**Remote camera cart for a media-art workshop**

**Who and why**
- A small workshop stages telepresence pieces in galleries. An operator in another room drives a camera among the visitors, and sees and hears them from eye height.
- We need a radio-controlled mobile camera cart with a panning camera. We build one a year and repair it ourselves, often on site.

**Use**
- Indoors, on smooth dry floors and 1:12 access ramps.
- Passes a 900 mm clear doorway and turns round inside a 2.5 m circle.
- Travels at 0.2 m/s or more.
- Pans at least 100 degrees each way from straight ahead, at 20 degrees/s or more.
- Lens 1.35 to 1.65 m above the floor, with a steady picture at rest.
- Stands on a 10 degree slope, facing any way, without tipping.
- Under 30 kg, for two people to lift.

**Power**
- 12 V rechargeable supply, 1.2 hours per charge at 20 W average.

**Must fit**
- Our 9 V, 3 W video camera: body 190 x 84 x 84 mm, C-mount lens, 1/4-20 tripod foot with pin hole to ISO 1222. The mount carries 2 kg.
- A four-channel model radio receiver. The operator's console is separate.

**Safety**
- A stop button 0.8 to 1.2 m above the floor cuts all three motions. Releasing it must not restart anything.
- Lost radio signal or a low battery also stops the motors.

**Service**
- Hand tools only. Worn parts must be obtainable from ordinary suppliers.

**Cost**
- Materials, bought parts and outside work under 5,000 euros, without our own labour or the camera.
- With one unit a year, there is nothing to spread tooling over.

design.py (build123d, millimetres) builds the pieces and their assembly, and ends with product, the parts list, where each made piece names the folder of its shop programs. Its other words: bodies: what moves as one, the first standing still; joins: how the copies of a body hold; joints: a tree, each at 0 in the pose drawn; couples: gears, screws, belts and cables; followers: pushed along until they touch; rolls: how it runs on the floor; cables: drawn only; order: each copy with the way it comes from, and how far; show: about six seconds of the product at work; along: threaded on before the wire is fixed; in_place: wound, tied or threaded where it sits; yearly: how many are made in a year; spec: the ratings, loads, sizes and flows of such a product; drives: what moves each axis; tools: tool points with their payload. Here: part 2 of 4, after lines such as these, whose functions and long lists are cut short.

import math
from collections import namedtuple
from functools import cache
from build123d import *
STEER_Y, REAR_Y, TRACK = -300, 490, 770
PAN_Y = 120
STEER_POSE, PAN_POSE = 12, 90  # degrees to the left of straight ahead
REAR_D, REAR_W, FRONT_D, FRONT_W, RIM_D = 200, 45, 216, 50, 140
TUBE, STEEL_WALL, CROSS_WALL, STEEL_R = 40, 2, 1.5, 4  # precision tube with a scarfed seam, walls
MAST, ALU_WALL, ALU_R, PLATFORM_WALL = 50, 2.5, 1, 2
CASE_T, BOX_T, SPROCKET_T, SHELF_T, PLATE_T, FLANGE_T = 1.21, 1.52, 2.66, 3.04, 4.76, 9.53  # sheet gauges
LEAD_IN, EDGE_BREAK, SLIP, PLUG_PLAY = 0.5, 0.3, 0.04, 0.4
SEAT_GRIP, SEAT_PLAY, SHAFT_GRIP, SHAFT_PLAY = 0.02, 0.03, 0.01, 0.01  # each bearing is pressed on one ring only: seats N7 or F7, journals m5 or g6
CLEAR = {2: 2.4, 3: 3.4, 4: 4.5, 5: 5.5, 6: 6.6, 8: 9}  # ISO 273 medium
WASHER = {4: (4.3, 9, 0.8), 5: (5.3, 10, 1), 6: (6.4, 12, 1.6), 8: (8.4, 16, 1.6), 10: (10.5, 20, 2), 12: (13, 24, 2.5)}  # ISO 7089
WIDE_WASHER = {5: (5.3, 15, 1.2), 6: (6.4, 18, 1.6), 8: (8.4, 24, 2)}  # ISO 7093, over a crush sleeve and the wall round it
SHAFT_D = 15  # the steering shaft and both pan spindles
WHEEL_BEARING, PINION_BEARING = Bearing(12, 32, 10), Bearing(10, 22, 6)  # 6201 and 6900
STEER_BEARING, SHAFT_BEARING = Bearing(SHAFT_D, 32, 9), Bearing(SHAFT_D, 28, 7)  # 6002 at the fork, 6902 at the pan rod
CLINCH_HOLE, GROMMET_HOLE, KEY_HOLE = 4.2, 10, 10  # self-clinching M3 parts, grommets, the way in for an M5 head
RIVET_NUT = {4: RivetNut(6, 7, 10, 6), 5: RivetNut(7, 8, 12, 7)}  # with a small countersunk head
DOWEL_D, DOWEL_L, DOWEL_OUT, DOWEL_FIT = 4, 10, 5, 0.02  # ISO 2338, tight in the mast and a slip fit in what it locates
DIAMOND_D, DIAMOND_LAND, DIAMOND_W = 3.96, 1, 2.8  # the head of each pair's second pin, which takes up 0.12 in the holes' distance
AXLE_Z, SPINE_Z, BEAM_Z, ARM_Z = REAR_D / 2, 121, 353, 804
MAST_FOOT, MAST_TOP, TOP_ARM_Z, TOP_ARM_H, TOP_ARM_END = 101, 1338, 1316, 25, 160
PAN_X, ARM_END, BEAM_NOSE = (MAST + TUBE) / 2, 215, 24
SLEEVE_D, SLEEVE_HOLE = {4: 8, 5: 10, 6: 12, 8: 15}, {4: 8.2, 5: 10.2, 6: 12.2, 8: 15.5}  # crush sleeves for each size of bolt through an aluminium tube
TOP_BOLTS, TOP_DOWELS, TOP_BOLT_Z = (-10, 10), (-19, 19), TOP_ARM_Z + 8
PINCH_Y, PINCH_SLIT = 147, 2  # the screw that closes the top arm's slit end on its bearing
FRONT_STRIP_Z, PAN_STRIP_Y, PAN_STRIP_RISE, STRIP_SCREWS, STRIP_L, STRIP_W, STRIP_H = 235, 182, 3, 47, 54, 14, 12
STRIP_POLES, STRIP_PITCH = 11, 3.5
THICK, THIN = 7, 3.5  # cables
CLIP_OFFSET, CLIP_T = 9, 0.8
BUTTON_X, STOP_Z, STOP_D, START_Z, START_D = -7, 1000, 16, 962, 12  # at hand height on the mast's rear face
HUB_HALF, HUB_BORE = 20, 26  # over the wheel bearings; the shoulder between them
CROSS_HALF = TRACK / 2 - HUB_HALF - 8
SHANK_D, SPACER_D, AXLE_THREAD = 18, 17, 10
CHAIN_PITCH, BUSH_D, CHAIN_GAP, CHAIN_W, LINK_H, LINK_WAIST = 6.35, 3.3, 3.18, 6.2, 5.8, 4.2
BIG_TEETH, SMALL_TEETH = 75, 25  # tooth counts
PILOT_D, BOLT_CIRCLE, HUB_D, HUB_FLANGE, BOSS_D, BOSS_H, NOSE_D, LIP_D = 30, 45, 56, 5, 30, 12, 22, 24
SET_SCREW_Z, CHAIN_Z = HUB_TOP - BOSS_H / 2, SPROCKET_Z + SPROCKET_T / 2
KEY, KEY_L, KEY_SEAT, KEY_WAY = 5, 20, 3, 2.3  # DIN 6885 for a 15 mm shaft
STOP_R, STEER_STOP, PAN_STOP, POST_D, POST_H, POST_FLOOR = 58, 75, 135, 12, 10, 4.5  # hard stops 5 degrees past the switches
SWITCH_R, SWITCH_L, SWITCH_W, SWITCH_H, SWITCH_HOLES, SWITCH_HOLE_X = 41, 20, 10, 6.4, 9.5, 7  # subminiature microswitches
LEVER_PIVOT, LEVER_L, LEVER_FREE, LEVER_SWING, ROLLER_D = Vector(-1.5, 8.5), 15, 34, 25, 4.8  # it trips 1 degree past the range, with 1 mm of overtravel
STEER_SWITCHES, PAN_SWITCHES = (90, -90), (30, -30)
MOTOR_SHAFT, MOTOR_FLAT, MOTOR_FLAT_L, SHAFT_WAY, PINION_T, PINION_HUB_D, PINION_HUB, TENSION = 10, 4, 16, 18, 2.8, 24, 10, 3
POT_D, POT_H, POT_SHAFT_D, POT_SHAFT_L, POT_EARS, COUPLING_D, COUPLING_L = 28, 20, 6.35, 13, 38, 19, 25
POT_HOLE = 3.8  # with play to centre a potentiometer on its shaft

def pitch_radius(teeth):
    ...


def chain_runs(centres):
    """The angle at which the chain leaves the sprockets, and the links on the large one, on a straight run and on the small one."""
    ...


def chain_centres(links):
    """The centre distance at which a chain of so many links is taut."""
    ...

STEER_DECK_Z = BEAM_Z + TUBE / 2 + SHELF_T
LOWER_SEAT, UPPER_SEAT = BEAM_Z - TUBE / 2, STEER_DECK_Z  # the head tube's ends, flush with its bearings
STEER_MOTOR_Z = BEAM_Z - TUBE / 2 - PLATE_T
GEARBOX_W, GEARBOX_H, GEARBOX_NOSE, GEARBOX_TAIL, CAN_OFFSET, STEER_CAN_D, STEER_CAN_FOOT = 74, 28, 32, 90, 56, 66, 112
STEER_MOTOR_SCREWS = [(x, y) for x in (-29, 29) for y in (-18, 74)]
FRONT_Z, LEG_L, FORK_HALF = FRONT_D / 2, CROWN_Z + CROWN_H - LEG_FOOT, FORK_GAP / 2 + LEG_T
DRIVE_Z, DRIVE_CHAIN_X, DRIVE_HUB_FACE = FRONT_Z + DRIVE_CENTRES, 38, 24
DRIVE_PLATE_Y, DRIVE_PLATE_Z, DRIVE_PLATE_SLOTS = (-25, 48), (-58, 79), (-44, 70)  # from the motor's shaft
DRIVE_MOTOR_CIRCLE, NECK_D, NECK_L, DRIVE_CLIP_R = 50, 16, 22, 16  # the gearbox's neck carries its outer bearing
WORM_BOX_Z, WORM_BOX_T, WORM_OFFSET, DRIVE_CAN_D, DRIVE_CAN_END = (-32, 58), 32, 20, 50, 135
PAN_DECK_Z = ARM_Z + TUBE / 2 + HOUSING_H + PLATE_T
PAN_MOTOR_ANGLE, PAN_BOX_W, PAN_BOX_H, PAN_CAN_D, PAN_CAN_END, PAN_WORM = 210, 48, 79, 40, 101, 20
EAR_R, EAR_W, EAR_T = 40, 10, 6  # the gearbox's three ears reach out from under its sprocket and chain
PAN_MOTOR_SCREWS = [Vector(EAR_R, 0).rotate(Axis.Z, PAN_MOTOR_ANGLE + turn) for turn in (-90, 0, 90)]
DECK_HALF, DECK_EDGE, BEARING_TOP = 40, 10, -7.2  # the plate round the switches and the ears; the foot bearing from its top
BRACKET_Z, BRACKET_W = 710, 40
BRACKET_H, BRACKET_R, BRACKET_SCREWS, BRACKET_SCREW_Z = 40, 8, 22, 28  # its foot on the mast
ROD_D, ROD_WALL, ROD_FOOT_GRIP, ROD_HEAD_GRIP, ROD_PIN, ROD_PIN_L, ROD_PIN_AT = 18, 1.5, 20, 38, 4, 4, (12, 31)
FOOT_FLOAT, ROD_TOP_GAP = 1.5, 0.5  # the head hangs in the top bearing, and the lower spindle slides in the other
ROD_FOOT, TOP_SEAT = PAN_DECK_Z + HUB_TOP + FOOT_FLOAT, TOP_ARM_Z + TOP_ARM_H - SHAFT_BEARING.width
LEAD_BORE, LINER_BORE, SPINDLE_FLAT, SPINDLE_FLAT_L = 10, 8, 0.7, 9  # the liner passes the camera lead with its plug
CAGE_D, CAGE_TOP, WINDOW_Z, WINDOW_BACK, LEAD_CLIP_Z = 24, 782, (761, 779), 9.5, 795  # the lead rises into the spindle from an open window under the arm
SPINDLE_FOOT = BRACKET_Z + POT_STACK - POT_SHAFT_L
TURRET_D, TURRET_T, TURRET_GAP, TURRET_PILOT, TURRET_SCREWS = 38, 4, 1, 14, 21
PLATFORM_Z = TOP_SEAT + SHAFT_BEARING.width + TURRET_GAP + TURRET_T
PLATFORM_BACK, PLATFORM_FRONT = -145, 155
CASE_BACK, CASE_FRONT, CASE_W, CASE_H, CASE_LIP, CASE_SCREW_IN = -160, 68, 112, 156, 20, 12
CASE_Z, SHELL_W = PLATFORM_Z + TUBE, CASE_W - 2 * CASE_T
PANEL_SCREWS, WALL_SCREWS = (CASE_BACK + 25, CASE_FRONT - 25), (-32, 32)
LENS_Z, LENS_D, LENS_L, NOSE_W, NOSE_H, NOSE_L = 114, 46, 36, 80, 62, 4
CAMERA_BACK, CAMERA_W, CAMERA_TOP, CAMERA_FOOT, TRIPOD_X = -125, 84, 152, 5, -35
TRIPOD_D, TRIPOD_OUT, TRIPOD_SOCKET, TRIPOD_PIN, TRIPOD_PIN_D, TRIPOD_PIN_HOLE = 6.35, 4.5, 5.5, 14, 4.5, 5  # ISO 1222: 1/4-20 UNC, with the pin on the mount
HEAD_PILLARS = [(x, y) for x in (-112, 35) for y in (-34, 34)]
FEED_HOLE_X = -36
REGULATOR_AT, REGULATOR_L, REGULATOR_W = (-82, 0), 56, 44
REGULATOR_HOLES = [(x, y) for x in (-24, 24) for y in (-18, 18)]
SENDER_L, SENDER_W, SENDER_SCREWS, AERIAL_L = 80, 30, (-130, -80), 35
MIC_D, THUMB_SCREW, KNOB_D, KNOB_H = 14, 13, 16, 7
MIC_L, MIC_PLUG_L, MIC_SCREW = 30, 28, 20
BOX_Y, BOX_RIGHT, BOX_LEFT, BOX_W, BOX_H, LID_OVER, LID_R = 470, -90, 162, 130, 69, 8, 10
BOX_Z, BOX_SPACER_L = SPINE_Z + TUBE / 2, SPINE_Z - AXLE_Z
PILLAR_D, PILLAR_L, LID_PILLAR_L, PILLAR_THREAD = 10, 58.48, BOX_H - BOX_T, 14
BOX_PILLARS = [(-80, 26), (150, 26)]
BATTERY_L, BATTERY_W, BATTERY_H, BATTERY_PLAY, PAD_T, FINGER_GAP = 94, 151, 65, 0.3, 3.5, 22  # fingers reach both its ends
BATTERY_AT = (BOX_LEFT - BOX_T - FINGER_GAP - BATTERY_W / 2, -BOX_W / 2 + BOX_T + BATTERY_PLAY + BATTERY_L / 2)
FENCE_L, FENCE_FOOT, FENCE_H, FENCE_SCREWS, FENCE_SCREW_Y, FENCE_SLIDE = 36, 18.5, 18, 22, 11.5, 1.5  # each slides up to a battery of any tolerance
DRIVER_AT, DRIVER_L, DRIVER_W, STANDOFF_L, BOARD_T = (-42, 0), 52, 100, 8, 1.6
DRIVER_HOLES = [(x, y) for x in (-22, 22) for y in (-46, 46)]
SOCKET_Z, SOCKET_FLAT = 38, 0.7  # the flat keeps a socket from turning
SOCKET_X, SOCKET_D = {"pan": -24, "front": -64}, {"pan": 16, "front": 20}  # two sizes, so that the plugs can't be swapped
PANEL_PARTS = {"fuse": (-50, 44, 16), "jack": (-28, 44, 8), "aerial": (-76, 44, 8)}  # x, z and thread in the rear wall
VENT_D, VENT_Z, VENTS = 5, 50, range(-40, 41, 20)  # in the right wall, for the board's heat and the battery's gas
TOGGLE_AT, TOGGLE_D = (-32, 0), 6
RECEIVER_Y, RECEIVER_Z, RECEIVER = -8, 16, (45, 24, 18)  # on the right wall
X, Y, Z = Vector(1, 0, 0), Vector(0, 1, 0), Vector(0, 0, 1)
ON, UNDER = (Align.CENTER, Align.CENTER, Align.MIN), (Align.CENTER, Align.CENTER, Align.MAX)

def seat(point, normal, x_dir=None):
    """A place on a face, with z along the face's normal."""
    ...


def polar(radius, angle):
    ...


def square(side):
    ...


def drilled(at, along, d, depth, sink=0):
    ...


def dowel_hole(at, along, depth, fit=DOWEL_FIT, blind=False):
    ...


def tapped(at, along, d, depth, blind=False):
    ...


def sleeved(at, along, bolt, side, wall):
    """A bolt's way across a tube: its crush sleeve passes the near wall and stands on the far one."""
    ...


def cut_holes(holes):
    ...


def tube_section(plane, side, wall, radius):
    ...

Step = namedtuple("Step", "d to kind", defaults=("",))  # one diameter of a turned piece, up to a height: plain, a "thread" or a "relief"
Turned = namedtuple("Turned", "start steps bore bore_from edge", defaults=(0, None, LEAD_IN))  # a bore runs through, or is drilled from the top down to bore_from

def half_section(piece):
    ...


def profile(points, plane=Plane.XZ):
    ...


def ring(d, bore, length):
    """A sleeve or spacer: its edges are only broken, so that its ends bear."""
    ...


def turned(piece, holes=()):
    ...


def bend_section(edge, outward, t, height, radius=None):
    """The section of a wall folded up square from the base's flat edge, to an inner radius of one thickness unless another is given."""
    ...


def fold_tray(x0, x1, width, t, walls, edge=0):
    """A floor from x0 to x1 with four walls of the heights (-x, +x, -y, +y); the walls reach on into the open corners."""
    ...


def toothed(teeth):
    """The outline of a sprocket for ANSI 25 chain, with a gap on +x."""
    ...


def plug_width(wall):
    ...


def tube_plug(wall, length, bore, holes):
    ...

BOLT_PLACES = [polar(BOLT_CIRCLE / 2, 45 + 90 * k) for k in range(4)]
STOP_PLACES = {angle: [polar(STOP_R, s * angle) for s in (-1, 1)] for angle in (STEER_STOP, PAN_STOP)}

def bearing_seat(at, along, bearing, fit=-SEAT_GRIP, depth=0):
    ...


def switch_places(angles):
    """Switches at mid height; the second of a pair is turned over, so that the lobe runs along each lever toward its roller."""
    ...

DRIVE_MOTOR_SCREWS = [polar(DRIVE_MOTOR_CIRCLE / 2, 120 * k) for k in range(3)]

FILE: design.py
def pin_holes(z, d):
    """Two opposite holes for the spring pins that join the rod to a spindle; the bore stays free for the camera lead."""
    return [drilled((0, s * d / 2, z), -Y * s, ROD_PIN, d / 2 - 3) for s in (-1, 1)]


ROD_BORE = ROD_D - 2 * ROD_WALL
SPIGOT_D = ROD_BORE - 0.2
FOOT_SEAT = PAN_DECK_Z + BEARING_TOP - SHAFT_BEARING.width
ROD_PIN_Z = (ROD_FOOT + ROD_PIN_AT[0], TOP_SEAT - ROD_PIN_AT[1])
LOWER_SPINDLE = Turned(SPINDLE_FOOT, [
    Step(POT_SHAFT_D, SPINDLE_FOOT + POT_SHAFT_L), Step(CAGE_D, CAGE_TOP), Step(SHANK_D, FOOT_SEAT - FOOT_FLOAT),
    Step(SHAFT_D - SHAFT_PLAY, ROD_FOOT - FOOT_FLOAT), Step(SPIGOT_D, ROD_FOOT + ROD_FOOT_GRIP)], LEAD_BORE, WINDOW_Z[1] - 1)
LOWER_SPINDLE_HOLES = pin_holes(ROD_PIN_Z[0], ROD_BORE)


def make_lower_spindle():
    with BuildPart() as part:
        revolve(half_section(LOWER_SPINDLE), Axis.Z)
        with Locations((0, WINDOW_BACK, WINDOW_Z[0])):  # its back, which turns the potentiometer, stays clear of the lead from one hard stop to the other
            Box(CAGE_D, CAGE_D, WINDOW_Z[1] - WINDOW_Z[0], align=(Align.CENTER, Align.MAX, Align.MIN), mode=Mode.SUBTRACT)
        with Locations(seat((0, SHAFT_D / 2 - SPINDLE_FLAT, PAN_DECK_Z + SET_SCREW_Z), Y, X)):
            Box(SHANK_D, SPINDLE_FLAT_L, SHANK_D, align=ON, mode=Mode.SUBTRACT)
        cut_holes(LOWER_SPINDLE_HOLES)
    return part.part


ROD_HOLES = [hole for z in ROD_PIN_Z for hole in pin_holes(z, ROD_D)]


def make_pan_rod():
    with BuildPart() as part:
        with BuildSketch(Plane.XY.offset(ROD_FOOT)):
            Circle(ROD_D / 2)
            Circle(ROD_BORE / 2, mode=Mode.SUBTRACT)
        extrude(amount=TOP_SEAT - ROD_TOP_GAP - ROD_FOOT)
        cut_holes(ROD_HOLES)
    return part.part


TURRET_Z = PLATFORM_Z - TURRET_T
UPPER_SPINDLE = Turned(TOP_SEAT - ROD_HEAD_GRIP - 5, [
    Step(SPIGOT_D, TOP_SEAT), Step(SHAFT_D + SHAFT_GRIP, TURRET_Z - TURRET_GAP - 1.5), Step(SHAFT_D - 0.6, TURRET_Z - TURRET_GAP, "relief"),
    Step(SHANK_D + 1, TURRET_Z), Step(TURRET_D, PLATFORM_Z), Step(TURRET_PILOT - 0.8, PLATFORM_Z + 1.5, "relief"), Step(TURRET_PILOT - 0.1, PLATFORM_Z + 4)], LEAD_BORE)
UPPER_SPINDLE_HOLES = pin_holes(ROD_PIN_Z[1], ROD_BORE) + [tapped((x, y, PLATFORM_Z), -Z, 4, TURRET_T) for x, y in square(TURRET_SCREWS)]


def make_upper_spindle():
    return turned(UPPER_SPINDLE, UPPER_SPINDLE_HOLES)


TOP_ARM_HOLES = [tapped((-TUBE / 2, y, TOP_BOLT_Z - TOP_ARM_Z), X, 6, 17, blind=True) for y in TOP_BOLTS] + [
    dowel_hole((-TUBE / 2, y, TOP_BOLT_Z - TOP_ARM_Z), X, DOWEL_OUT + 2, blind=True) for y in TOP_DOWELS] + [
    drilled((TUBE / 2, PINCH_Y, TOP_ARM_H / 2), -X, CLEAR[5], (TUBE - PINCH_SLIT) / 2),
    tapped((-PINCH_SLIT / 2, PINCH_Y, TOP_ARM_H / 2), -X, 5, (TUBE - PINCH_SLIT) / 2)]
TOP_ARM_SEAT = bearing_seat((0, PAN_Y, TOP_ARM_H), -Z, SHAFT_BEARING, SEAT_PLAY)


def make_top_arm():
    with BuildPart() as part:
        with BuildSketch(Plane.ZX.offset(-MAST / 2)):
            Rectangle(TOP_ARM_H, TUBE, align=(Align.MIN, Align.CENTER))
        extrude(amount=TOP_ARM_END + MAST / 2)
        with Locations((0, PAN_Y)):
            Hole(LIP_D / 2)
        with Locations((0, TOP_ARM_END, 0)):
            Box(PINCH_SLIT, TOP_ARM_END - PAN_Y, TOP_ARM_H, align=(Align.CENTER, Align.MAX, Align.MIN), mode=Mode.SUBTRACT)
        cut_holes([TOP_ARM_SEAT, *TOP_ARM_HOLES])
    return part.part


def make_pot_bracket():
    """An arm from the mast's rear face, at y = 0, to the pan axis."""
    t, root, (x, y) = PLATE_T, BRACKET_R + PLATE_T, (PAN_X, PAN_Y - MAST / 2)
    with BuildPart() as part:
        with BuildSketch() as plan:
            Polygon((-BRACKET_W / 2, root), (BRACKET_W / 2, root), (BRACKET_W / 2, 20), (x + 26, y - 16), (x + 26, y + 16), (x - 26, y + 16), (-BRACKET_W / 2, 20), align=None)
            fillet(plan.vertices().filter_by_position(Axis.Y, root + 1, y + 20), 6)
            with Locations(*[(x + s * POT_EARS / 2, y) for s in (-1, 1)]):
                Circle(POT_HOLE / 2, mode=Mode.SUBTRACT)
        extrude(amount=t)
        extrude(bend_section(Y * root, -Y, t, BRACKET_H, BRACKET_R), amount=BRACKET_W / 2, both=True)
        cut_holes([drilled((s * BRACKET_SCREWS / 2, 0, BRACKET_SCREW_Z), Y, CLEAR[4], t) for s in (-1, 1)])
    return part.part


# ================================================================ Head
PLATFORM_HOLES = [
    drilled((0, 0, 0), Z, TURRET_PILOT, PLATFORM_WALL),
    *[drilled((x, 0, TUBE), -Z, GROMMET_HOLE, PLATFORM_WALL) for x in (0, FEED_HOLE_X)],
    *[hole for x, y in square(TURRET_SCREWS) for hole in sleeved((x, y, TUBE), -Z, 4, TUBE, PLATFORM_WALL)],
    drilled((PLATFORM_FRONT - THUMB_SCREW, -TUBE / 2, TUBE / 2), Y, CLEAR[4], PLATFORM_WALL),
    *[drilled((x, 0, 0), Z, CLEAR[3], PLATFORM_WALL) for x in (*SENDER_SCREWS, PLATFORM_FRONT - MIC_SCREW)]]


def make_platform():
    with BuildPart() as part:
        extrude(tube_section(Plane.YZ.shift_origin((0, 0, TUBE / 2)).offset(PLATFORM_BACK), TUBE, PLATFORM_WALL, ALU_R), amount=PLATFORM_FRONT - PLATFORM_BACK)
        chamfer(part.faces().filter_by(Plane.YZ).edges(), EDGE_BREAK)  # filed at the saw, as on the mast
        cut_holes(PLATFORM_HOLES)
    return part.part


PLATFORM_SLEEVE = ring(SLEEVE_D[4], 4.2, TUBE - PLATFORM_WALL)


def make_platform_sleeve():
    return turned(PLATFORM_SLEEVE)


MIC_WALL = TUBE / 2 - PLATFORM_WALL - MIC_D / 2
MIC_HOLES = [tapped((0, -TUBE / 2 + PLATFORM_WALL, -MIC_SCREW), Y, 3, MIC_WALL + 1), tapped((-plug_width(PLATFORM_WALL) / 2, 0, -THUMB_SCREW), X, 4, MIC_WALL + 1)]


def make_microphone_holder():
    return tube_plug(PLATFORM_WALL, MIC_PLUG_L, MIC_D, MIC_HOLES)


def shifted(places, by):
    return [(x + by[0], y + by[1]) for x, y in places]


def lip_nuts(lip_x, outward):
    """The clinch nuts of a case half: two in each side lip and two in its end lip, with the outside of the sheet and its normal."""
    return [(Vector(x, s * SHELL_W / 2, CASE_SCREW_IN), Y * s) for s in (-1, 1) for x in PANEL_SCREWS] + [(Vector(lip_x, y, CASE_SCREW_IN), outward) for y in WALL_SCREWS]


CHASSIS_NUTS, HOOD_NUTS = lip_nuts(CASE_FRONT - CASE_T, X), lip_nuts(CASE_BACK + CASE_T, -X)


def make_head_chassis(edge=EDGE_BREAK):
    """The case's sheets are too limp to tumble: their cut edges are brushed."""
    with BuildPart() as part:
        fold_tray(CASE_BACK, CASE_FRONT - CASE_T, SHELL_W, CASE_T, (CASE_H - 2 * CASE_T, CASE_LIP, CASE_LIP, CASE_LIP), edge)
        cut_holes([drilled(at, -normal, CLINCH_HOLE, CASE_T) for at, normal in CHASSIS_NUTS])
        cut_holes([drilled((CASE_BACK, y, CASE_H - CASE_SCREW_IN), X, CLEAR[3], CASE_T) for y in WALL_SCREWS])
        for places, d in ((square(TURRET_SCREWS), CLEAR[4]), (HEAD_PILLARS, CLEAR[5]), ([(0, 0), (FEED_HOLE_X, 0)], GROMMET_HOLE),
                          (shifted(REGULATOR_HOLES, REGULATOR_AT), CLINCH_HOLE)):
            cut_holes([drilled(p, Z, d, CASE_T) for p in places])
    return part.part


def make_head_hood(edge=EDGE_BREAK):
    """Top and front of the case, lying on its top."""
    with BuildPart() as part:
        fold_tray(CASE_BACK + CASE_T, CASE_FRONT, SHELL_W, CASE_T, (CASE_LIP, CASE_H - 2 * CASE_T, CASE_LIP, CASE_LIP), edge)
        cut_holes([drilled(at, -normal, CLINCH_HOLE, CASE_T) for at, normal in HOOD_NUTS])
        cut_holes([drilled((CASE_FRONT, y, CASE_H - CASE_SCREW_IN), -X, CLEAR[3], CASE_T) for y in WALL_SCREWS])
        with BuildSketch(Plane.YZ.offset(CASE_FRONT)):
            with Locations((0, CASE_H - LENS_Z)):
                RectangleRounded(NOSE_W + 1, NOSE_H + 1, 3.5)
        extrude(amount=-CASE_T, mode=Mode.SUBTRACT)
    return part.part


def make_side_panel(edge=EDGE_BREAK):
    with BuildPart() as part:
        with BuildSketch():
            RectangleRounded(CASE_FRONT - CASE_BACK, CASE_H - 4 * CASE_T, 2)
            with GridLocations(PANEL_SCREWS[1] - PANEL_SCREWS[0], CASE_H - 2 * CASE_SCREW_IN, 2, 2):
                Circle(CLEAR[3] / 2, mode=Mode.SUBTRACT)
        extrude(amount=CASE_T)
        if edge:
            chamfer([rim for face in part.faces().filter_by(Plane.XY) for rim in face.outer_wire().edges()], edge)
    return part.part


SHELF_Z = CASE_T + PILLAR_L
SHELF_HOLES = [drilled((TRIPOD_X + TRIPOD_PIN, 0, SHELF_T), -Z, TRIPOD_PIN_D, SHELF_T)]


def make_camera_shelf():
    (x0, y0), (x1, y1) = HEAD_PILLARS[0], HEAD_PILLARS[-1]
    with BuildPart() as part:
        with BuildSketch():
            with Locations(((x0 + x1) / 2, 0)):
                RectangleRounded(x1 - x0 + 18, y1 - y0 + 18, 9)
            with Locations(*HEAD_PILLARS):
                Circle(CLEAR[5] / 2, mode=Mode.SUBTRACT)
            with Locations((TRIPOD_X, 0)):
                Circle(CLEAR[6] / 2 + 0.1, mode=Mode.SUBTRACT)
        extrude(amount=SHELF_T)
        cut_holes(SHELF_HOLES)
    return part.part


PILLAR = Turned(0, [Step(PILLAR_D, PILLAR_L)])
PILLAR_HOLES = [tapped((0, 0, 0), Z, 5, PILLAR_THREAD, blind=True), tapped((0, 0, PILLAR_L), -Z, 5, PILLAR_THREAD, blind=True)]


def make_pillar():
    return turned(PILLAR, PILLAR_HOLES)


def bare_board(length, width, holes):
    with BuildPart() as part:
        with BuildSketch():
            Rectangle(length, width)
            with Locations(*holes):
                Circle(1.6, mode=Mode.SUBTRACT)
        extrude(amount=BOARD_T)
    return part.part


def make_regulator_board():
    return bare_board(REGULATOR_L, REGULATOR_W, REGULATOR_HOLES)


# ================================================================ Rear box
FENCES = [seat(Vector(*BATTERY_AT, BOX_T) + way * (reach / 2 + BATTERY_PLAY), Z, way.cross(Z)) for way, reach in ((-X, BATTERY_W), (X, BATTERY_W), (Y, BATTERY_L))]
FENCE_HOLES = [(s * FENCE_SCREWS / 2, FENCE_SCREW_Y) for s in (-1, 1)]
FENCE_SCREW_PLACES = [fence * Pos(x, y, BOX_T) for fence in FENCES for x, y in FENCE_HOLES]


def socket_section(d):
    """A panel socket's thread with its flat, which lies on top."""
    with BuildSketch() as section:
        Circle(d / 2)
        with Locations((d / 2 - SOCKET_FLAT, 0)):
            Rectangle(d, d, align=(Align.MIN, Align.CENTER), mode=Mode.SUBTRACT)
    return section.sketch


def make_rear_box():
    with BuildPart() as part:
        fold_tray(BOX_RIGHT, BOX_LEFT, BOX_W, BOX_T, [BOX_H] * 4)
        for name, x in SOCKET_X.items():
            extrude(seat((x, -BOX_W / 2, SOCKET_Z), Y, Z) * socket_section(SOCKET_D[name] + 0.2), amount=BOX_T, mode=Mode.SUBTRACT)
        cut_holes([drilled((x, BOX_W / 2, z), -Y, d + 0.2, BOX_T) for x, z, d in PANEL_PARTS.values()])
        cut_holes([drilled((BOX_RIGHT, y, VENT_Z), X, VENT_D, BOX_T) for y in VENTS])
        for places, d in ((BOX_PILLARS, CLEAR[5]), (shifted(DRIVER_HOLES, DRIVER_AT), CLINCH_HOLE),
                          ([(p.position.X, p.position.Y) for p in FENCE_SCREW_PLACES], CLINCH_HOLE)):
            cut_holes([drilled(p, Z, d, BOX_T) for p in places])
    return part.part


def make_box_lid():
    with BuildPart() as part:
        with BuildSketch():
            with Locations(((BOX_RIGHT + BOX_LEFT) / 2, 0)):
                RectangleRounded(BOX_LEFT - BOX_RIGHT + 2 * LID_OVER, BOX_W + 2 * LID_OVER, LID_R)
            with Locations(*BOX_PILLARS):
                Circle(CLEAR[5] / 2, mode=Mode.SUBTRACT)
            with Locations(TOGGLE_AT):
                Circle(TOGGLE_D / 2 + 0.1, mode=Mode.SUBTRACT)
        extrude(amount=SHELF_T)
    return part.part


def make_battery_fence():
    t = BOX_T
    with BuildPart() as part:
        with BuildSketch():
            with Locations((0, 2 * t)):
                Rectangle(FENCE_L, FENCE_FOOT - 2 * t, align=(Align.CENTER, Align.MIN))
            with Locations(*FENCE_HOLES):
                SlotCenterToCenter(2 * FENCE_SLIDE, CLEAR[3], rotation=90, mode=Mode.SUBTRACT)
        extrude(amount=t)
        extrude(bend_section(Y * 2 * t, -Y, t, FENCE_H), amount=FENCE_L / 2, both=True)
    return part.part


def make_battery_pad():
    with BuildPart() as part:
        with BuildSketch():
            RectangleRounded(BATTERY_W - 30, BATTERY_L - 30, 5)
        extrude(amount=PAD_T)
    return part.part


BOX_SPACER = ring(PILLAR_D + 2, CLEAR[5], BOX_SPACER_L)


def make_box_spacer():
    return turned(BOX_SPACER)


LID_PILLAR = Turned(0, [Step(PILLAR_D, LID_PILLAR_L)])
LID_PILLAR_HOLES = [tapped((0, 0, z), way, 5, PILLAR_THREAD, blind=True) for z, way in ((0, Z), (LID_PILLAR_L, -Z))]


def make_lid_pillar():
    return turned(LID_PILLAR, LID_PILLAR_HOLES)


def make_driver_board():
    return bare_board(DRIVER_L, DRIVER_W, DRIVER_HOLES)


# ================================================================ Bought: fasteners and bearings
def hex_socket(across, top, depth):
    with BuildSketch(Plane.XY.offset(top - depth)) as socket:
        RegularPolygon(across / 2, 6, major_radius=False)
    return socket.sketch


def shank(d, length):
    c = min(0.12 * d, 0.6)
    return [(0, -length), (d / 2 - c, -length), (d / 2, c - length)]


@cache
def make_cap_screw(d, length):  # ISO 4762
    head, key = {2: (3.8, 1.5), 3: (5.5, 2.5), 4: (7, 3), 5: (8.5, 4), 6: (10, 5)}[d]
    with BuildPart() as part:
        revolve(profile([*shank(d, length), (d / 2, 0), (head / 2, 0), (head / 2, 0.9 * d), (head / 2 - 0.09 * d, d), (0, d)]), Axis.Z)
        extrude(hex_socket(key, d, 0.55 * d), amount=d, mode=Mode.SUBTRACT)
    return part.part


@cache
def make_button_screw(d, length):  # ISO 7380
    head, high, key = {3: (5.7, 1.65, 2), 4: (7.6, 2.2, 2.5), 5: (9.5, 2.75, 3), TRIPOD_D: (11.1, 3.35, 4)}[d]
    with BuildPart() as part:
        with BuildSketch(Plane.XZ):
            with BuildLine():
                Polyline((0.2 * head + 0.3, high), (0, high), *shank(d, length), (d / 2, 0), (head / 2, 0), (head / 2, 0.15 * high))
                RadiusArc((head / 2, 0.15 * high), (0.2 * head + 0.3, high), -0.8 * head)
            make_face()
        revolve(axis=Axis.Z)
        extrude(hex_socket(key, high, 0.6 * high), amount=high, mode=Mode.SUBTRACT)
    return part.part


@cache
def make_countersunk_screw(d, length):  # ISO 10642
    with BuildPart() as part:
        revolve(profile([*shank(d, length), (d / 2, -0.62 * d), (1.12 * d, 0), (0, 0)]), Axis.Z)
        extrude(hex_socket({5: 3, 6: 4}[d], 0, 0.44 * d), amount=d, mode=Mode.SUBTRACT)
    return part.part


@cache
def make_pan_screw(d, length):  # ISO 7045
    head, high = 2 * d, 0.8 * d
    with BuildPart() as part:
        revolve(profile([*shank(d, length), (d / 2, 0), (head / 2, 0), (head / 2, 0.5 * high), (0.32 * head, high), (0, high)]), Axis.Z)
        with Locations(Pos(0, 0, high), Pos(0, 0, high) * Rot(0, 0, 90)):
            Box(0.55 * head, 0.12 * head, 0.55 * high, align=UNDER, mode=Mode.SUBTRACT)
    return part.part


@cache
def make_set_screw(d, length):  # ISO 4026
    with BuildPart() as part:
        revolve(profile([*shank(d, length), (d / 2, 0), (0, 0)]), Axis.Z)
        extrude(hex_socket(d / 2, 0, 0.48 * d), amount=d, mode=Mode.SUBTRACT)
    return part.part


def hexagon(across, high):
    """A hexagon with its corners chamfered."""
    corner, c = across / math.sqrt(3), min(across * 0.062, high / 3)
    with BuildPart() as part:
        extrude(hex_socket(across, 0, 0), amount=high)
        revolve(profile([(0, 0), (across / 2 - 0.05, 0), (corner + 0.05, c), (corner + 0.05, high - c), (across / 2 - 0.05, high), (0, high)]), Axis.Z, mode=Mode.INTERSECT)
    return part.part


@cache
def make_hex_bolt(d, length):  # ISO 4017
    with BuildPart() as part:
        add(hexagon(*{6: (10, 4), 8: (13, 5.3)}[d]))
        revolve(profile([*shank(d, length), (d / 2, 0), (0, 0)]), Axis.Z)
    return part.part


@cache
def make_locknut(d):  # ISO 7040
    across, metal, high = {4: (7, 3.2, 5), 5: (8, 4.7, 6.2), 10: (16, 8.4, 11.4), 12: (18, 10.8, 14.4)}[d]
    with BuildPart() as part:
        add(hexagon(across, metal))
        with Locations((0, 0, metal)):
            Cone(0.47 * across, 0.4 * across, high - metal, align=ON)
        Hole(d / 2)
    return part.part


def make_flange_nut():  # DIN 6923 M6
    with BuildPart() as part:
        add(hexagon(10, 6))
        revolve(profile([(0, 0), (7.1, 0), (7.1, 1.1), (4.5, 2.1), (0, 2.1)]), Axis.Z)
        Hole(3)
    return part.part


def make_rivet_nut(size):  # without the bulge that it is set to behind the wall
    nut, bore = RIVET_NUT[size], size / 2
    r, head, thread_from = nut.d / 2, nut.head / 2, nut.thread - nut.length
    with BuildPart() as part:
        revolve(profile([(bore, -nut.length), (r, -nut.length), (r, r - head), (head, 0), (bore + 0.4, 0), (bore + 0.4, thread_from), (bore, thread_from)]), Axis.Z)
    return part.part


def make_dowel():  # ISO 2338
    with BuildPart() as part:
        Cylinder(DOWEL_D / 2, DOWEL_L, align=ON)
        chamfer(part.edges().filter_by(GeomType.CIRCLE), 0.4)
    return part.part


def make_diamond_pin():
    """A round shank, and a head that is relieved along x, toward its dowel, and bears on two lands."""
    shank_l = DOWEL_L - DOWEL_OUT
    half = [(DIAMOND_LAND / 2, DIAMOND_D / 2), (DIAMOND_W / 2, 0), (DIAMOND_LAND / 2, -DIAMOND_D / 2)]
    with BuildPart() as part:
        Cylinder(DOWEL_D / 2, shank_l, align=ON)
        Cylinder(DIAMOND_D / 2, DOWEL_L, align=ON)
        chamfer(part.edges().group_by(Axis.Z)[0] + part.edges().group_by(Axis.Z)[-1], 0.4)
        with BuildSketch(Plane.XY.offset(shank_l)):
            Circle(DOWEL_D)
            Polygon(*half, *[(-x, -y) for x, y in half], align=None, mode=Mode.SUBTRACT)
        extrude(amount=DOWEL_OUT, mode=Mode.SUBTRACT)
    return part.part


def make_thumb_screw(length):  # without its knurl
    with BuildPart() as part:
        revolve(profile([*shank(4, length), (2, 0), (KNOB_D / 2 - 1, 0), (KNOB_D / 2, 1), (KNOB_D / 2, KNOB_H - 1), (KNOB_D / 2 - 1, KNOB_H), (0, KNOB_H)]), Axis.Z)
    return part.part


@cache
def make_panel_nut(d, across):
    with BuildPart() as part:
        add(hexagon(across, 3))
        Hole(d / 2)
    return part.part


@cache
def make_sleeve(bore, outside, length):
    with BuildPart() as part:
        Cylinder(outside / 2, length, align=ON)
        Hole(bore / 2)
    return part.part


def make_washer(d):
    return make_sleeve(*WASHER[d])


def make_wide_washer(d):
    return make_sleeve(*WIDE_WASHER[d])


@cache
def make_spring_pin(d, length):  # ISO 8752
    with BuildPart() as part:
        revolve(profile([(0.3 * d, 0), (d / 2 - 0.3, 0), (d / 2, -0.6), (d / 2, 0.6 - length), (d / 2 - 0.3, -length), (0.3 * d, -length)]), Axis.Z)
    return part.part


def make_clinch_nut():
    with BuildPart() as part:
        revolve(profile([(1.5, -0.9), (CLINCH_HOLE / 2, -0.9), (CLINCH_HOLE / 2, 0), (3.15, 0), (3.15, 1.5), (1.5, 1.5)]), Axis.Z)
    return part.part


def make_key():  # DIN 6885 A
    with BuildPart() as part:
        with BuildSketch(Plane.YZ):
            SlotOverall(KEY_L, KEY, rotation=90)
        extrude(amount=KEY)
    return part.part


@cache
def make_inner_ring(bearing):
    return make_sleeve(bearing.bore, bearing.bore + 0.32 * (bearing.outside - bearing.bore), bearing.width)


@cache
def make_outer_ring(bearing):
    race, r, w = 0.16 * (bearing.outside - bearing.bore), bearing.outside / 2, bearing.width
    seal = bearing.bore / 2 + race + 0.05
    with BuildPart() as part:
        revolve(profile([(seal, 0.3), (r - race, 0.3), (r - race, 0), (r, 0), (r, w), (r - race, w), (r - race, w - 0.3), (seal, w - 0.3)]), Axis.Z)
    return part.part


# ================================================================ Bought: wheels, chains and motors
def make_tyre(d, width):
    with BuildPart() as part:
        with BuildSketch(Plane.XZ) as section:
            with Locations(((d + RIM_D) / 4, 0)):
                Rectangle((d - RIM_D) / 2, width)
            fillet(section.vertices().group_by(Axis.X)[-1], 0.38 * width)
            chamfer(section.vertices().group_by(Axis.X)[0], 4)
        revolve(axis=Axis.Z)
    return part.part


def wheel_centre(width, hub_d, face, web, grip):
    """A rim that cups the tyre's foot, a dished web, and a hub with two bearing seats."""
    r, half, bore, shoulder = RIM_D / 2, width / 2, (WHEEL_BEARING.outside - grip) / 2, HUB_HALF - WHEEL_BEARING.width
    rim = [(r, half - 4), (r + 4, half), (r - 1, half), (r - web, half - 4), (r - web - 1, 10), (r - 14, web / 2), (hub_d / 2 + 12, web / 2), (hub_d / 2, 12)]
    with BuildPart() as part:
        revolve(profile([*rim, (hub_d / 2, face), (bore, face), (bore, shoulder), (HUB_BORE / 2, shoulder), (HUB_BORE / 2, -shoulder), (bore, -shoulder),
                         (bore, -HUB_HALF), (hub_d / 2, -HUB_HALF), *[(x, -z) for x, z in reversed(rim)]]), Axis.Z)
    return part.part


def make_rear_wheel():
    return wheel_centre(REAR_W, 44, HUB_HALF, 4, 4 * SEAT_GRIP)


WHEEL_THREADS = [tapped(p + Z * DRIVE_HUB_FACE, -Z, 5, 14, blind=True) for p in BOLT_PLACES]


def make_front_wheel():
    with BuildPart() as part:
        add(wheel_centre(FRONT_W, HUB_D, DRIVE_HUB_FACE, 3, SEAT_GRIP))
        cut_holes(WHEEL_THREADS)
    return part.part


def chain_point(link, centres):
    """Where the chain is so many links after it has run onto the large sprocket, and which way is outward."""
    leave, big, straight, small = chain_runs(centres)
    leave, link = math.degrees(leave), link % (big + 2 * straight + small)
    r_big, r_small, far = pitch_radius(BIG_TEETH), pitch_radius(SMALL_TEETH), X * centres
    if link < big:
        out = polar(1, leave + link * 360 / BIG_TEETH)
        return out * r_big, out
    if link < big + straight:
        out, share = polar(1, -leave), (link - big) / straight
        return out * r_big * (1 - share) + (far + out * r_small) * share, out
    if link < big + straight + small:
        out = polar(1, (link - big - straight) * 360 / SMALL_TEETH - leave)
        return far + out * r_small, out
    out, share = polar(1, leave), (link - big - straight - small) / straight
    return (far + out * r_small) * (1 - share) + out * r_big * share, out


def first_bush(centres, turned_by):
    return (turned_by - math.degrees(chain_runs(centres)[0])) * BIG_TEETH / 360 % 1


def pinion_place(centres, turned_by, toward):
    """The small sprocket in mesh, with its set screw as near to the angle toward as the teeth allow."""
    leave, big, straight, _ = chain_runs(centres)
    pitch = 360 / SMALL_TEETH
    gap = (first_bush(centres, turned_by) - big - straight) % 1 * pitch - math.degrees(leave)
    return Pos(centres, 0) * Rot(0, 0, gap + round((toward - gap) / pitch) * pitch)


def make_chain(links, turned_by):
    """Two rows of waisted plates and the bushes between them, round a large sprocket on the origin that is turned by so many degrees."""
    centres = chain_centres(links)
    first = first_bush(centres, turned_by)

    def edge(link, offset):
        point, out = chain_point(first + link, centres)
        return point + out * offset

    def plates(side):
        with BuildSketch() as row:
            with BuildLine():
                for k in range(links):
                    ThreePointArc(edge(k - 0.5, side * LINK_WAIST / 2), edge(k, side * LINK_H / 2), edge((k + 1) % links - 0.5, side * LINK_WAIST / 2))
            make_face()
        return row.sketch

    band = plates(1) - plates(-1)
    with BuildPart() as part:
        for side in (-1, 1):
            extrude(Pos(0, 0, side * CHAIN_GAP / 2) * band, amount=(CHAIN_W - CHAIN_GAP) / 2, dir=Z * side)
        with Locations(*[edge(k, 0) for k in range(links)]):
            Cylinder(BUSH_D / 2, CHAIN_GAP + 1)
    return part.part


PINION_SCREW = Vector(PINION_HUB_D / 2, 0, (PINION_T + PINION_HUB) / 2)


def make_small_sprocket():
    with BuildPart() as part:
        extrude(toothed(SMALL_TEETH), amount=PINION_T / 2, both=True)
        Cylinder(PINION_HUB_D / 2, PINION_T / 2 + PINION_HUB, align=ON)
        Hole(MOTOR_SHAFT / 2)
        cut_holes([tapped(PINION_SCREW, -X, 5, PINION_HUB_D / 2 - MOTOR_FLAT)])
    return part.part


SHAFT_IN = 16


def make_motor_shaft(length):
    with BuildPart() as part:
        revolve(profile([(0, -SHAFT_IN), (MOTOR_SHAFT / 2 - 0.01, -SHAFT_IN), (MOTOR_SHAFT / 2 - 0.01, length - 0.5), (MOTOR_SHAFT / 2 - 0.5, length), (0, length)]), Axis.Z)
        with Locations((MOTOR_FLAT, 0, length)):
            Box(MOTOR_SHAFT, MOTOR_SHAFT, MOTOR_FLAT_L, align=(Align.MIN, Align.CENTER, Align.MAX), mode=Mode.SUBTRACT)
    return part.part


def motor_face(threads, neck=0):
    """The output bore and the tapped holes in a gearbox's face, which lies on z = 0."""
    cut_holes([drilled((0, 0, neck), -Z, MOTOR_SHAFT + 0.04, neck + SHAFT_IN + 0.05), *threads])


SEAM, COVER_T = 0.8, 8


def cover_seam(plan, z):
    """The groove where a gearbox's cover meets its case."""
    extrude(Pos(0, 0, z) * (plan - offset(plan, -SEAM, mode=Mode.PRIVATE)), amount=-SEAM, mode=Mode.SUBTRACT)


def screw_heads(places, d):
    """Slotted cheese heads on a bought unit."""
    with Locations(*places):
        Cylinder(d / 2, 0.3 * d, align=ON)
        with Locations((0, 0, 0.3 * d)):
            Box(d, 0.15 * d, 0.15 * d, align=UNDER, mode=Mode.SUBTRACT)


STEER_THREADS = [tapped((x, y, 0), -Z, 5, 13) for x, y in STEER_MOTOR_SCREWS]
DRIVE_THREADS = [tapped((p.X, -p.Y, 0), -Z, 5, 13) for p in DRIVE_MOTOR_SCREWS]
PAN_THREADS = [tapped(p, -Z, 4, EAR_T) for p in PAN_MOTOR_SCREWS]

def make_steering_gearbox():
    with BuildPart() as part:
        with BuildSketch() as plan:
            with Locations((0, (GEARBOX_TAIL - GEARBOX_NOSE) / 2)):
                RectangleRounded(GEARBOX_W, GEARBOX_TAIL + GEARBOX_NOSE, 10)
        extrude(amount=-GEARBOX_H)
        fillet(part.edges().group_by(Axis.Z)[0], 4)
        cover_seam(plan.sketch, -COVER_T)
        with Locations(*[(math.copysign(GEARBOX_W / 2 - 6, x), y) for x, y in STEER_MOTOR_SCREWS]):
            Cylinder(8, GEARBOX_H, align=UNDER)  # a boss at each mounting screw
        motor_face(STEER_THREADS)
    return part.part


def make_motor_can(d, length, bell, ties=90):
    """A motor's can on z = 0, with an end bell at each end, a bearing cap and two tie screws."""
    r = d / 2
    with BuildPart() as part:
        revolve(profile([(0, 0), (r, 0), (r, bell), (r - 1, bell), (r - 1, length - bell - 4), (r, length - bell - 4), (r, length - 7), (r - 3, length - 4),
                         (r / 3 + 1, length - 4), (r / 3, length), (0, length)]), Axis.Z)
        with Locations((0, 0, length - 4)):
            with PolarLocations(0.68 * r, 2, ties):
                Cylinder(d / 18, 2, align=ON)
    return part.part


STEER_CAN_TOP = STEER_MOTOR_Z - GEARBOX_H
BRUSH_Z, BRUSH_D, POLE_SCREWS_Z = 139, 12, (164, 245)  # from the floor


def make_steering_motor():
    """On each side a brush cap, and the two screws of a pole shoe."""
    r = STEER_CAN_D / 2
    with BuildPart() as part:
        add(make_motor_can(STEER_CAN_D, STEER_CAN_TOP - STEER_CAN_FOOT, 28))
        screw_heads([seat(way * (r - 1.6) + Z * (STEER_CAN_TOP - BRUSH_Z), way) for way in (X, -X)], BRUSH_D)
        screw_heads([seat(way * (r - 1.3) + Z * (STEER_CAN_TOP - z), way) for way in (X, -X) for z in POLE_SCREWS_Z], 7)
    return part.part


DRIVE_CAN_L = DRIVE_CAN_END - DRIVE_PLATE_Y[1] - 4
DRIVE_CLIP = tapped((0, DRIVE_CLIP_R, DRIVE_CAN_L - 4), -Z, 4, 10)
DRIVE_OUTLET = DRIVE_CLIP.at + Vector(-9, CLIP_OFFSET, THICK / 2 + CLIP_T)


def make_drive_motor():
    """x downward, y inboard: on its rear end bell the lead's outlet, and under that a hole for a clip."""
    with BuildPart() as part:
        add(make_motor_can(DRIVE_CAN_D, DRIVE_CAN_L, 10, ties=0))
        with Locations(DRIVE_OUTLET - Y * 4):
            Box(9, THICK + 11, THICK + 2 * CLIP_T, align=(Align.MAX, Align.CENTER, Align.CENTER))
        cut_holes([DRIVE_CLIP])
    return part.part


def make_drive_gearbox():
    """Seen from its face: x rearward, y downward."""
    (x0, x1), (z0, z1) = DRIVE_PLATE_Y, WORM_BOX_Z
    with BuildPart() as part:
        with BuildSketch() as plan:
            with Locations(((x0 + x1) / 2, -(z0 + z1) / 2)):
                RectangleRounded(x1 - x0, z1 - z0, 14)
        extrude(amount=-WORM_BOX_T)
        fillet(part.edges().group_by(Axis.Z)[0], 5)
        cover_seam(plan.sketch, COVER_T - WORM_BOX_T)
        screw_heads([seat((x, -z, -WORM_BOX_T), -Z) for x in (x0 + 11, x1 - 11) for z in (z0 + 11, z1 - 11)], 6)
        Cylinder(NECK_D / 2, NECK_L, align=ON)
        with Locations((4, 0, -WORM_BOX_T)):
            Cone(16, 21, 4, align=UNDER)
        with Locations(seat((x1 - 10, -WORM_OFFSET, -DRIVE_CAN_D / 2 - 1), X)):
            Cylinder(DRIVE_CAN_D / 2 - 2, 14, align=ON)
        motor_face(DRIVE_THREADS, NECK_L)
    return part.part


def make_pan_gearbox():
    with BuildPart() as part:
        with BuildSketch():
            RectangleRounded(PAN_BOX_W, PAN_BOX_W, 6)
        extrude(amount=-PAN_BOX_H)
        fillet(part.edges().group_by(Axis.Z)[0], 3)
        with BuildSketch():
            for ear in PAN_MOTOR_SCREWS:
                SlotCenterPoint(ear / 2, ear, EAR_W)
        extrude(amount=-EAR_T)
        with Locations(seat((-PAN_WORM, -PAN_BOX_W / 2 + 4, PAN_CAN_D / 2 - PAN_BOX_H), Y)):
            Cylinder(PAN_CAN_D / 2 - 2, PAN_BOX_W - 2, align=ON)
        motor_face(PAN_THREADS)
    return part.part


# ================================================================ Bought: sensors and electrics
POT_THREADS = [tapped((s * POT_EARS / 2, 0, 0), Z, 3, 4) for s in (-1, 1)]


def make_potentiometer():
    with BuildPart() as part:
        with BuildSketch():
            SlotCenterToCenter(POT_EARS, 9)
        extrude(amount=4)
        Cylinder(POT_D / 2, POT_H, align=ON)
        with Locations(*[(x, POT_D / 2, POT_H / 2) for x in (-4, 0, 4)]):
            Box(1.6, 8, 0.8)
        cut_holes([drilled((0, 0, POT_H), -Z, POT_SHAFT_D + 0.06, 12.05), *POT_THREADS])
    return part.part


def make_pot_shaft():
    with BuildPart() as part:
        with Locations((0, 0, POT_H - 12)):
            Cylinder(POT_SHAFT_D / 2, POT_SHAFT_L + 12, align=ON)
        chamfer(part.edges().sort_by(Axis.Z)[-1], 0.4)
    return part.part


COUPLING_THREADS = [tapped((COUPLING_D / 2, 0, z), -X, 3, 7) for z in (4, COUPLING_L - 4)]


def make_coupling():
    with BuildPart() as part:
        Cylinder(COUPLING_D / 2, COUPLING_L, align=ON)
        for k in range(4):
            with Locations(Pos(0, 0, 9.5 + 2 * k) * Rot(0, 0, 90 * k) * Pos(4, 0)):
                Box(COUPLING_D, COUPLING_D + 1, 0.6, mode=Mode.SUBTRACT)
        Hole(POT_SHAFT_D / 2 + 0.01)
        cut_holes(COUPLING_THREADS)
    return part.part


TAG_Y, TAG_L, TAG_T = 8, 3.5, 0.6


def make_limit_switch():
    """About its middle plane: its lever lies on -x, its three tags on +x. The pin under the lever is left out"""
    with BuildPart() as part:
        Box(SWITCH_W, SWITCH_L, SWITCH_H, align=(Align.MIN, Align.CENTER, Align.CENTER))
        with Locations(*[(SWITCH_W, y) for y in (-TAG_Y, 0, TAG_Y)]):
            Box(2 * TAG_L, TAG_T, 2.4)
        with Locations(*[LEVER_PIVOT + Z * s * (SWITCH_H / 2 - 0.6) for s in (-1, 1)]):
            Box(3, 3, 1.2)
        with Locations(LEVER_PIVOT):
            Hole(0.65)
        with Locations(*[(SWITCH_HOLE_X, s * SWITCH_HOLES / 2) for s in (-1, 1)]):
            Hole(CLEAR[2] / 2)
    return part.part


def make_switch_lever():
    """Pin, blade and roller, with the pin on the origin; the roller is drawn fast"""
    with BuildPart() as part:
        Cylinder(0.6, SWITCH_H)
        Box(0.5, LEVER_L, 3.8, align=(Align.CENTER, Align.MAX, Align.CENTER))
        with Locations((0, -LEVER_L)):
            Cylinder(ROLLER_D / 2, 3.2)
    return part.part


DIODE_D, DIODE_L, DIODE_WIRE, DIODE_X = 5.3, 9.5, 1.3, 7  # DO-201, from the back of its switch
DIODE_LEG = TAG_Y + (TAG_T + DIODE_WIRE) / 2


def make_diode():
    """Its legs are bent back onto the outer tags of a limit switch."""
    with BuildPart() as part:
        with BuildLine() as legs:
            FilletPolyline((1, DIODE_LEG), (DIODE_X, DIODE_LEG), (DIODE_X, -DIODE_LEG), (1, -DIODE_LEG), radius=2)
        with BuildSketch(Plane(origin=legs.line @ 0, z_dir=X)):
            Circle(DIODE_WIRE / 2)
        sweep()
        with Locations(seat((DIODE_X, 0, 0), Y)):
            Cylinder(DIODE_D / 2, DIODE_L)
    return part.part


def make_terminal_strip():
    """The header with its leads' plugs in it, drawn as one"""
    with BuildPart() as part:
        Box(STRIP_L, STRIP_W, STRIP_H / 2, align=ON)
        Box(STRIP_POLES * STRIP_PITCH + 1.5, STRIP_W, STRIP_H, align=ON)
        with Locations((0, 0, STRIP_H)):
            with GridLocations(STRIP_PITCH, 7, STRIP_POLES, 2):
                Hole(1.3, 2)
        with GridLocations(STRIP_SCREWS, 0, 2, 1):
            Hole(CLEAR[3] / 2)
    return part.part


def make_cable_clip(d):
    """A P-clip: its tab lies on the origin, the cable runs along x."""
    with BuildPart() as part:
        with BuildSketch(Plane.YZ):
            with Locations((CLIP_OFFSET, d / 2 + CLIP_T)):
                Circle(d / 2 + CLIP_T)
            with Locations((-5, 0)):
                Rectangle(CLIP_OFFSET + 5, 2 * CLIP_T, align=(Align.MIN, Align.MIN))
            with Locations((CLIP_OFFSET, d / 2 + CLIP_T)):
                Circle(d / 2, mode=Mode.SUBTRACT)
        extrude(amount=5, both=True)
        Hole(CLEAR[4] / 2)
    return part.part


def make_grommet(grip, bore):
    r = GROMMET_HOLE / 2
    with BuildPart() as part:
        revolve(profile([(bore / 2, 1.5), (r + 1.5, 1.5), (r + 1.5, 0), (r, 0), (r, -grip), (r + 0.7, -grip), (r, -grip - 1.5), (bore / 2, -grip - 1.5)]), Axis.Z)
    return part.part


LINER_L = UPPER_SPINDLE.steps[-1].to - LOWER_SPINDLE.bore_from


def make_liner():
    return make_sleeve(LINER_BORE, LEAD_BORE - SLIP, LINER_L)


def make_tube_cap(side, wall=ALU_WALL):  # without its ribs
    with BuildPart() as part:
        with BuildSketch():
            RectangleRounded(side, side, ALU_R)
        extrude(amount=3)
        chamfer(part.edges().group_by(Axis.Z)[-1], 0.8)
        with BuildSketch():
            RectangleRounded(side - 2 * wall, side - 2 * wall, 2)
            Rectangle(side - 10, side - 10, mode=Mode.SUBTRACT)
        extrude(amount=-7)
    return part.part


def make_round_unit(*points):
    """A round panel part, lens or microphone, from the radii and heights of its outline."""
    with BuildPart() as part:
        revolve(profile([(0, points[0][1]), *points, (0, points[-1][1])]), Axis.Z)
    return part.part


SOCKET_BACK, SOCKET_NOSE, PLUG_BACK = 13, 9, 34


def make_socket(d):
    with BuildPart() as part:
        r = d / 2
        add(make_round_unit((r - 2, -SOCKET_BACK), (r - 2, 0), (r + 1.5, 0), (r + 1.5, 2), (r, 2), (r, SOCKET_NOSE), (r - 2, SOCKET_NOSE), (r - 2, 2)))
        extrude(socket_section(d), amount=-8)
        with Locations((r - 2, 0, 2)):
            Box(2, 2, SOCKET_NOSE - 3, align=ON)  # the key
    return part.part


def make_plug(d):
    with BuildPart() as part:
        r = d / 2
        add(make_round_unit((r - 2.1, 3), (r - 2.1, SOCKET_NOSE), (r, SOCKET_NOSE), (r, 3), (r + 2, 3), (r + 2, 13), (r, 14), (r, 25), (5.5, 29), (5.5, PLUG_BACK)))
        with Locations((r - 2, 0, 2)):
            Box(2.2, 2.2, SOCKET_NOSE - 2, align=ON, mode=Mode.SUBTRACT)
    return part.part


STOP_BACK, START_BACK, FUSE_BACK, JACK_BACK, AERIAL_BACK = 26, 20, 30, 13, 12


def make_stop_button():
    r = STOP_D / 2
    return make_round_unit((r - 1, -STOP_BACK), (r - 1, -10), (r, -10), (r, 0), (r + 3, 0), (r + 3, 5), (r - 1, 5), (r - 1, 10), (15, 10), (15, 15), (12, 18), (5, 19))


def make_start_button():
    r = START_D / 2
    return make_round_unit((r - 1, -START_BACK), (r - 1, -8), (r, -8), (r, 0), (r + 2.5, 0), (r + 2.5, 4), (r - 1, 4), (r - 1, 5), (r - 3, 5.5))


def make_fuse_holder():
    return make_round_unit((6, -FUSE_BACK), (6, -10), (8, -10), (8, 0), (9.5, 0), (9.5, 3), (7, 3), (7, 11), (6, 12))


def make_jack():
    return make_round_unit((3.25, -JACK_BACK), (3.25, -8), (4, -8), (4, 0), (5, 0), (5, 2), (2.8, 2), (2.8, -7))


def make_aerial():
    return make_round_unit((2.5, -AERIAL_BACK), (2.5, -8), (4, -8), (4, 0), (6, 0), (6, 12), (4, 16), (3.5, 38), (2, 40))


def make_toggle():
    with BuildPart() as part:
        add(make_round_unit((TOGGLE_D / 2, -SHELF_T), (TOGGLE_D / 2, 5), (1.35, 5), (1.6, 13.5), (0.8, 14.7)))
        with Locations((0, 0, -SHELF_T)):
            Box(13, 8, 10, align=UNDER)
        with Locations(*[(x, 0, -SHELF_T - 10) for x in (-4.2, 0, 4.2)]):
            Box(1.6, 0.8, 5.1, align=UNDER)
    return part.part


BATTERY_TAGS = [Vector(-BATTERY_L / 2 - 6, y, 24) for y in (-64, 60)]  # the tips of its 4.8 x 0.8 tabs, plus and minus
RECEPTACLE_WIRE = Vector(-2.5, -10)


def make_receptacle():
    """An insulated flag receptacle on a tab that runs from the origin along x; its wire leaves sideways."""
    with BuildPart() as part:
        with Locations((RECEPTACLE_WIRE.X, 0)):
            Box(8, 7, 3.6, align=(Align.MIN, Align.CENTER, Align.CENTER))
        with Locations(seat(RECEPTACLE_WIRE, Y)):
            Cylinder(2.4, 3.5 - RECEPTACLE_WIRE.Y, align=ON)
        Box(6, 4.8, 0.8, align=(Align.MIN, Align.CENTER, Align.CENTER), mode=Mode.SUBTRACT)
    return part.part


def make_battery():
    with BuildPart() as part:
        Box(BATTERY_L, BATTERY_W, BATTERY_H, align=ON)
        fillet(part.edges(), 2)
        with Locations(*BATTERY_TAGS):
            Box(8, 4.8, 0.8, align=(Align.MIN, Align.CENTER, Align.CENTER))
    return part.part


def make_receiver():
    with BuildPart() as part:
        Box(*RECEIVER, align=ON)
        fillet(part.edges().filter_by(Axis.Z), 2)
    return part.part


SENDER_THREADS = [tapped((x, 0, 0), Z, 3, 6) for x in SENDER_SCREWS]


def make_transmitter():
    with BuildPart() as part:
        with Locations((PLATFORM_BACK, 0)):
            Box(SENDER_L, SENDER_W, SENDER_W, align=(Align.MIN, Align.CENTER, Align.MIN))
        chamfer(part.edges().filter_by(Axis.X), 1.5)
        with Locations(seat((PLATFORM_BACK, 0, SENDER_W / 2 + 4), -X)):
            Cylinder(11, 14, align=ON)
            Cone(6, 4.5, AERIAL_L, align=ON)
        cut_holes(SENDER_THREADS)
    return part.part


def make_microphone():
    r = MIC_D / 2 - SLIP
    return make_round_unit((r - 0.5, -MIC_L), (r, 1 - MIC_L), (r, 0), (r + 1, 0), (r + 1, 2), (r - 2, 4))


CAMERA_Z, CAMERA_FRONT = SHELF_Z + SHELF_T, CASE_FRONT + NOSE_L
C_MOUNT_D, C_MOUNT_L = 25.4, 4  # C-mount, 1 inch, 32 threads an inch
CAMERA_SOCKETS = {"supply": Vector(CAMERA_BACK - 8, -14, 100), "video": Vector(CAMERA_BACK - 8, 14, 100)}
CAMERA_THREADS = [tapped((TRIPOD_X, 0, CAMERA_Z), Z, TRIPOD_D, TRIPOD_SOCKET), tapped((CAMERA_FRONT, 0, LENS_Z), -X, C_MOUNT_D, C_MOUNT_L + 2)]


def make_camera():
    with BuildPart() as part:
        with Locations((CAMERA_BACK, 0, CAMERA_Z + CAMERA_FOOT)):
            Box(CASE_FRONT - 3 - CAMERA_BACK, CAMERA_W, CAMERA_TOP - CAMERA_Z - CAMERA_FOOT, align=(Align.MIN, Align.CENTER, Align.MIN))
        fillet(part.edges().filter_by(Axis.X), 3)
        with BuildSketch(Plane.YZ.offset(CAMERA_FRONT)):
            with Locations((0, LENS_Z)):
                RectangleRounded(NOSE_W, NOSE_H, 3)
        extrude(amount=-NOSE_L - 4)
        with Locations((TRIPOD_X, 0, CAMERA_Z)):
            Box(70, 44, CAMERA_FOOT, align=ON)
        with Locations((TRIPOD_X + TRIPOD_PIN, 0, CAMERA_Z)):
            Cylinder(TRIPOD_PIN_HOLE / 2, TRIPOD_SOCKET, align=ON, mode=Mode.SUBTRACT)
        with Locations(*[seat(p, X) for p in CAMERA_SOCKETS.values()]):
            Cylinder(5, 8, align=ON)
        cut_holes(CAMERA_THREADS)
    return part.part


def make_lens():
    r = LENS_D / 2
    return make_round_unit((C_MOUNT_D / 2, -C_MOUNT_L), (C_MOUNT_D / 2, 0), (r - 5, 0), (r - 5, 4), (r - 1, 4), (r - 1, 11), (r - 3, 11), (r - 3, 14), (r, 14), (r, LENS_L),
                           (r - 2, LENS_L), (r - 4, LENS_L - 5), (r - 10.5, LENS_L - 5), (r - 9, LENS_L - 6), (r - 9, LENS_L - 8))


def make_lens_glass():
    r = LENS_D / 2 - 9
    with BuildPart() as part:
        with BuildSketch(Plane.XZ):
            with BuildLine():
                Polyline((0, LENS_L - 3), (0, LENS_L - 8), (r, LENS_L - 8), (r, LENS_L - 6))
                TangentArc((0, LENS_L - 3), (r, LENS_L - 6), tangent=(1, 0))
            make_face()
        revolve(axis=Axis.Z)
    return part.part


# ================================================================ Places
FLIP = Rot(180, 0, 0)
SIDES = [seat((s * CROSS_HALF, REAR_Y, AXLE_Z), X * s, Y * s) for s in (1, -1)]  # left, right
REAR_HUBS = [side * Pos(0, 0, TRACK / 2 - CROSS_HALF) for side in SIDES]
FORK = Pos(0, STEER_Y) * Rot(0, 0, STEER_POSE)
FRONT_HUB = FORK * seat((0, 0, FRONT_Z), X, Z)
HUBS = [*REAR_HUBS, FRONT_HUB]
WHEEL_BEARINGS = [hub * Pos(0, 0, z) for hub in HUBS for z in (-HUB_HALF, HUB_HALF - WHEEL_BEARING.width)]
AXLE_ENDS = [hub * Pos(0, 0, HUB_HALF) for hub in REAR_HUBS] + [FORK * seat((s * FORK_HALF, 0, FRONT_Z), X * s) for s in (1, -1)]
STEER_DECK = Pos(0, STEER_Y, STEER_DECK_Z) * Rot(0, 0, 90)
PAN_DECK = Pos(PAN_X, PAN_Y, PAN_DECK_Z) * Rot(0, 0, -90)
DECKS, DISCS = [STEER_DECK, PAN_DECK], [STEER_DECK * Rot(0, 0, STEER_POSE), PAN_DECK * Rot(0, 0, PAN_POSE)]
STEER_SHAFT_AT, ROD = FORK * Rot(0, 0, 90), Pos(PAN_X, PAN_Y) * Rot(0, 0, PAN_POSE - 90)
STEER_BEARINGS = [Pos(0, STEER_Y, z) for z in (UPPER_SEAT - STEER_BEARING.width, LOWER_SEAT)]
SHAFT_BEARINGS = [Pos(PAN_X, PAN_Y, z) for z in (FOOT_SEAT, TOP_SEAT)]
STOP_PINS = [disc * Pos(p) for disc, angle in zip(DISCS, (STEER_STOP, PAN_STOP)) for p in STOP_PLACES[angle]]
SWITCHES = [deck * place for deck, angles in zip(DECKS, (STEER_SWITCHES, PAN_SWITCHES)) for place in switch_places(angles)]
LEVERS = [place * Pos(LEVER_PIVOT) * Rot(0, 0, -LEVER_FREE) for place in SWITCHES]
STEER_CHAIN, DRIVE_CHAIN = STEER_DECK * Pos(0, 0, CHAIN_Z), FRONT_HUB * Pos(0, 0, DRIVE_CHAIN_X)
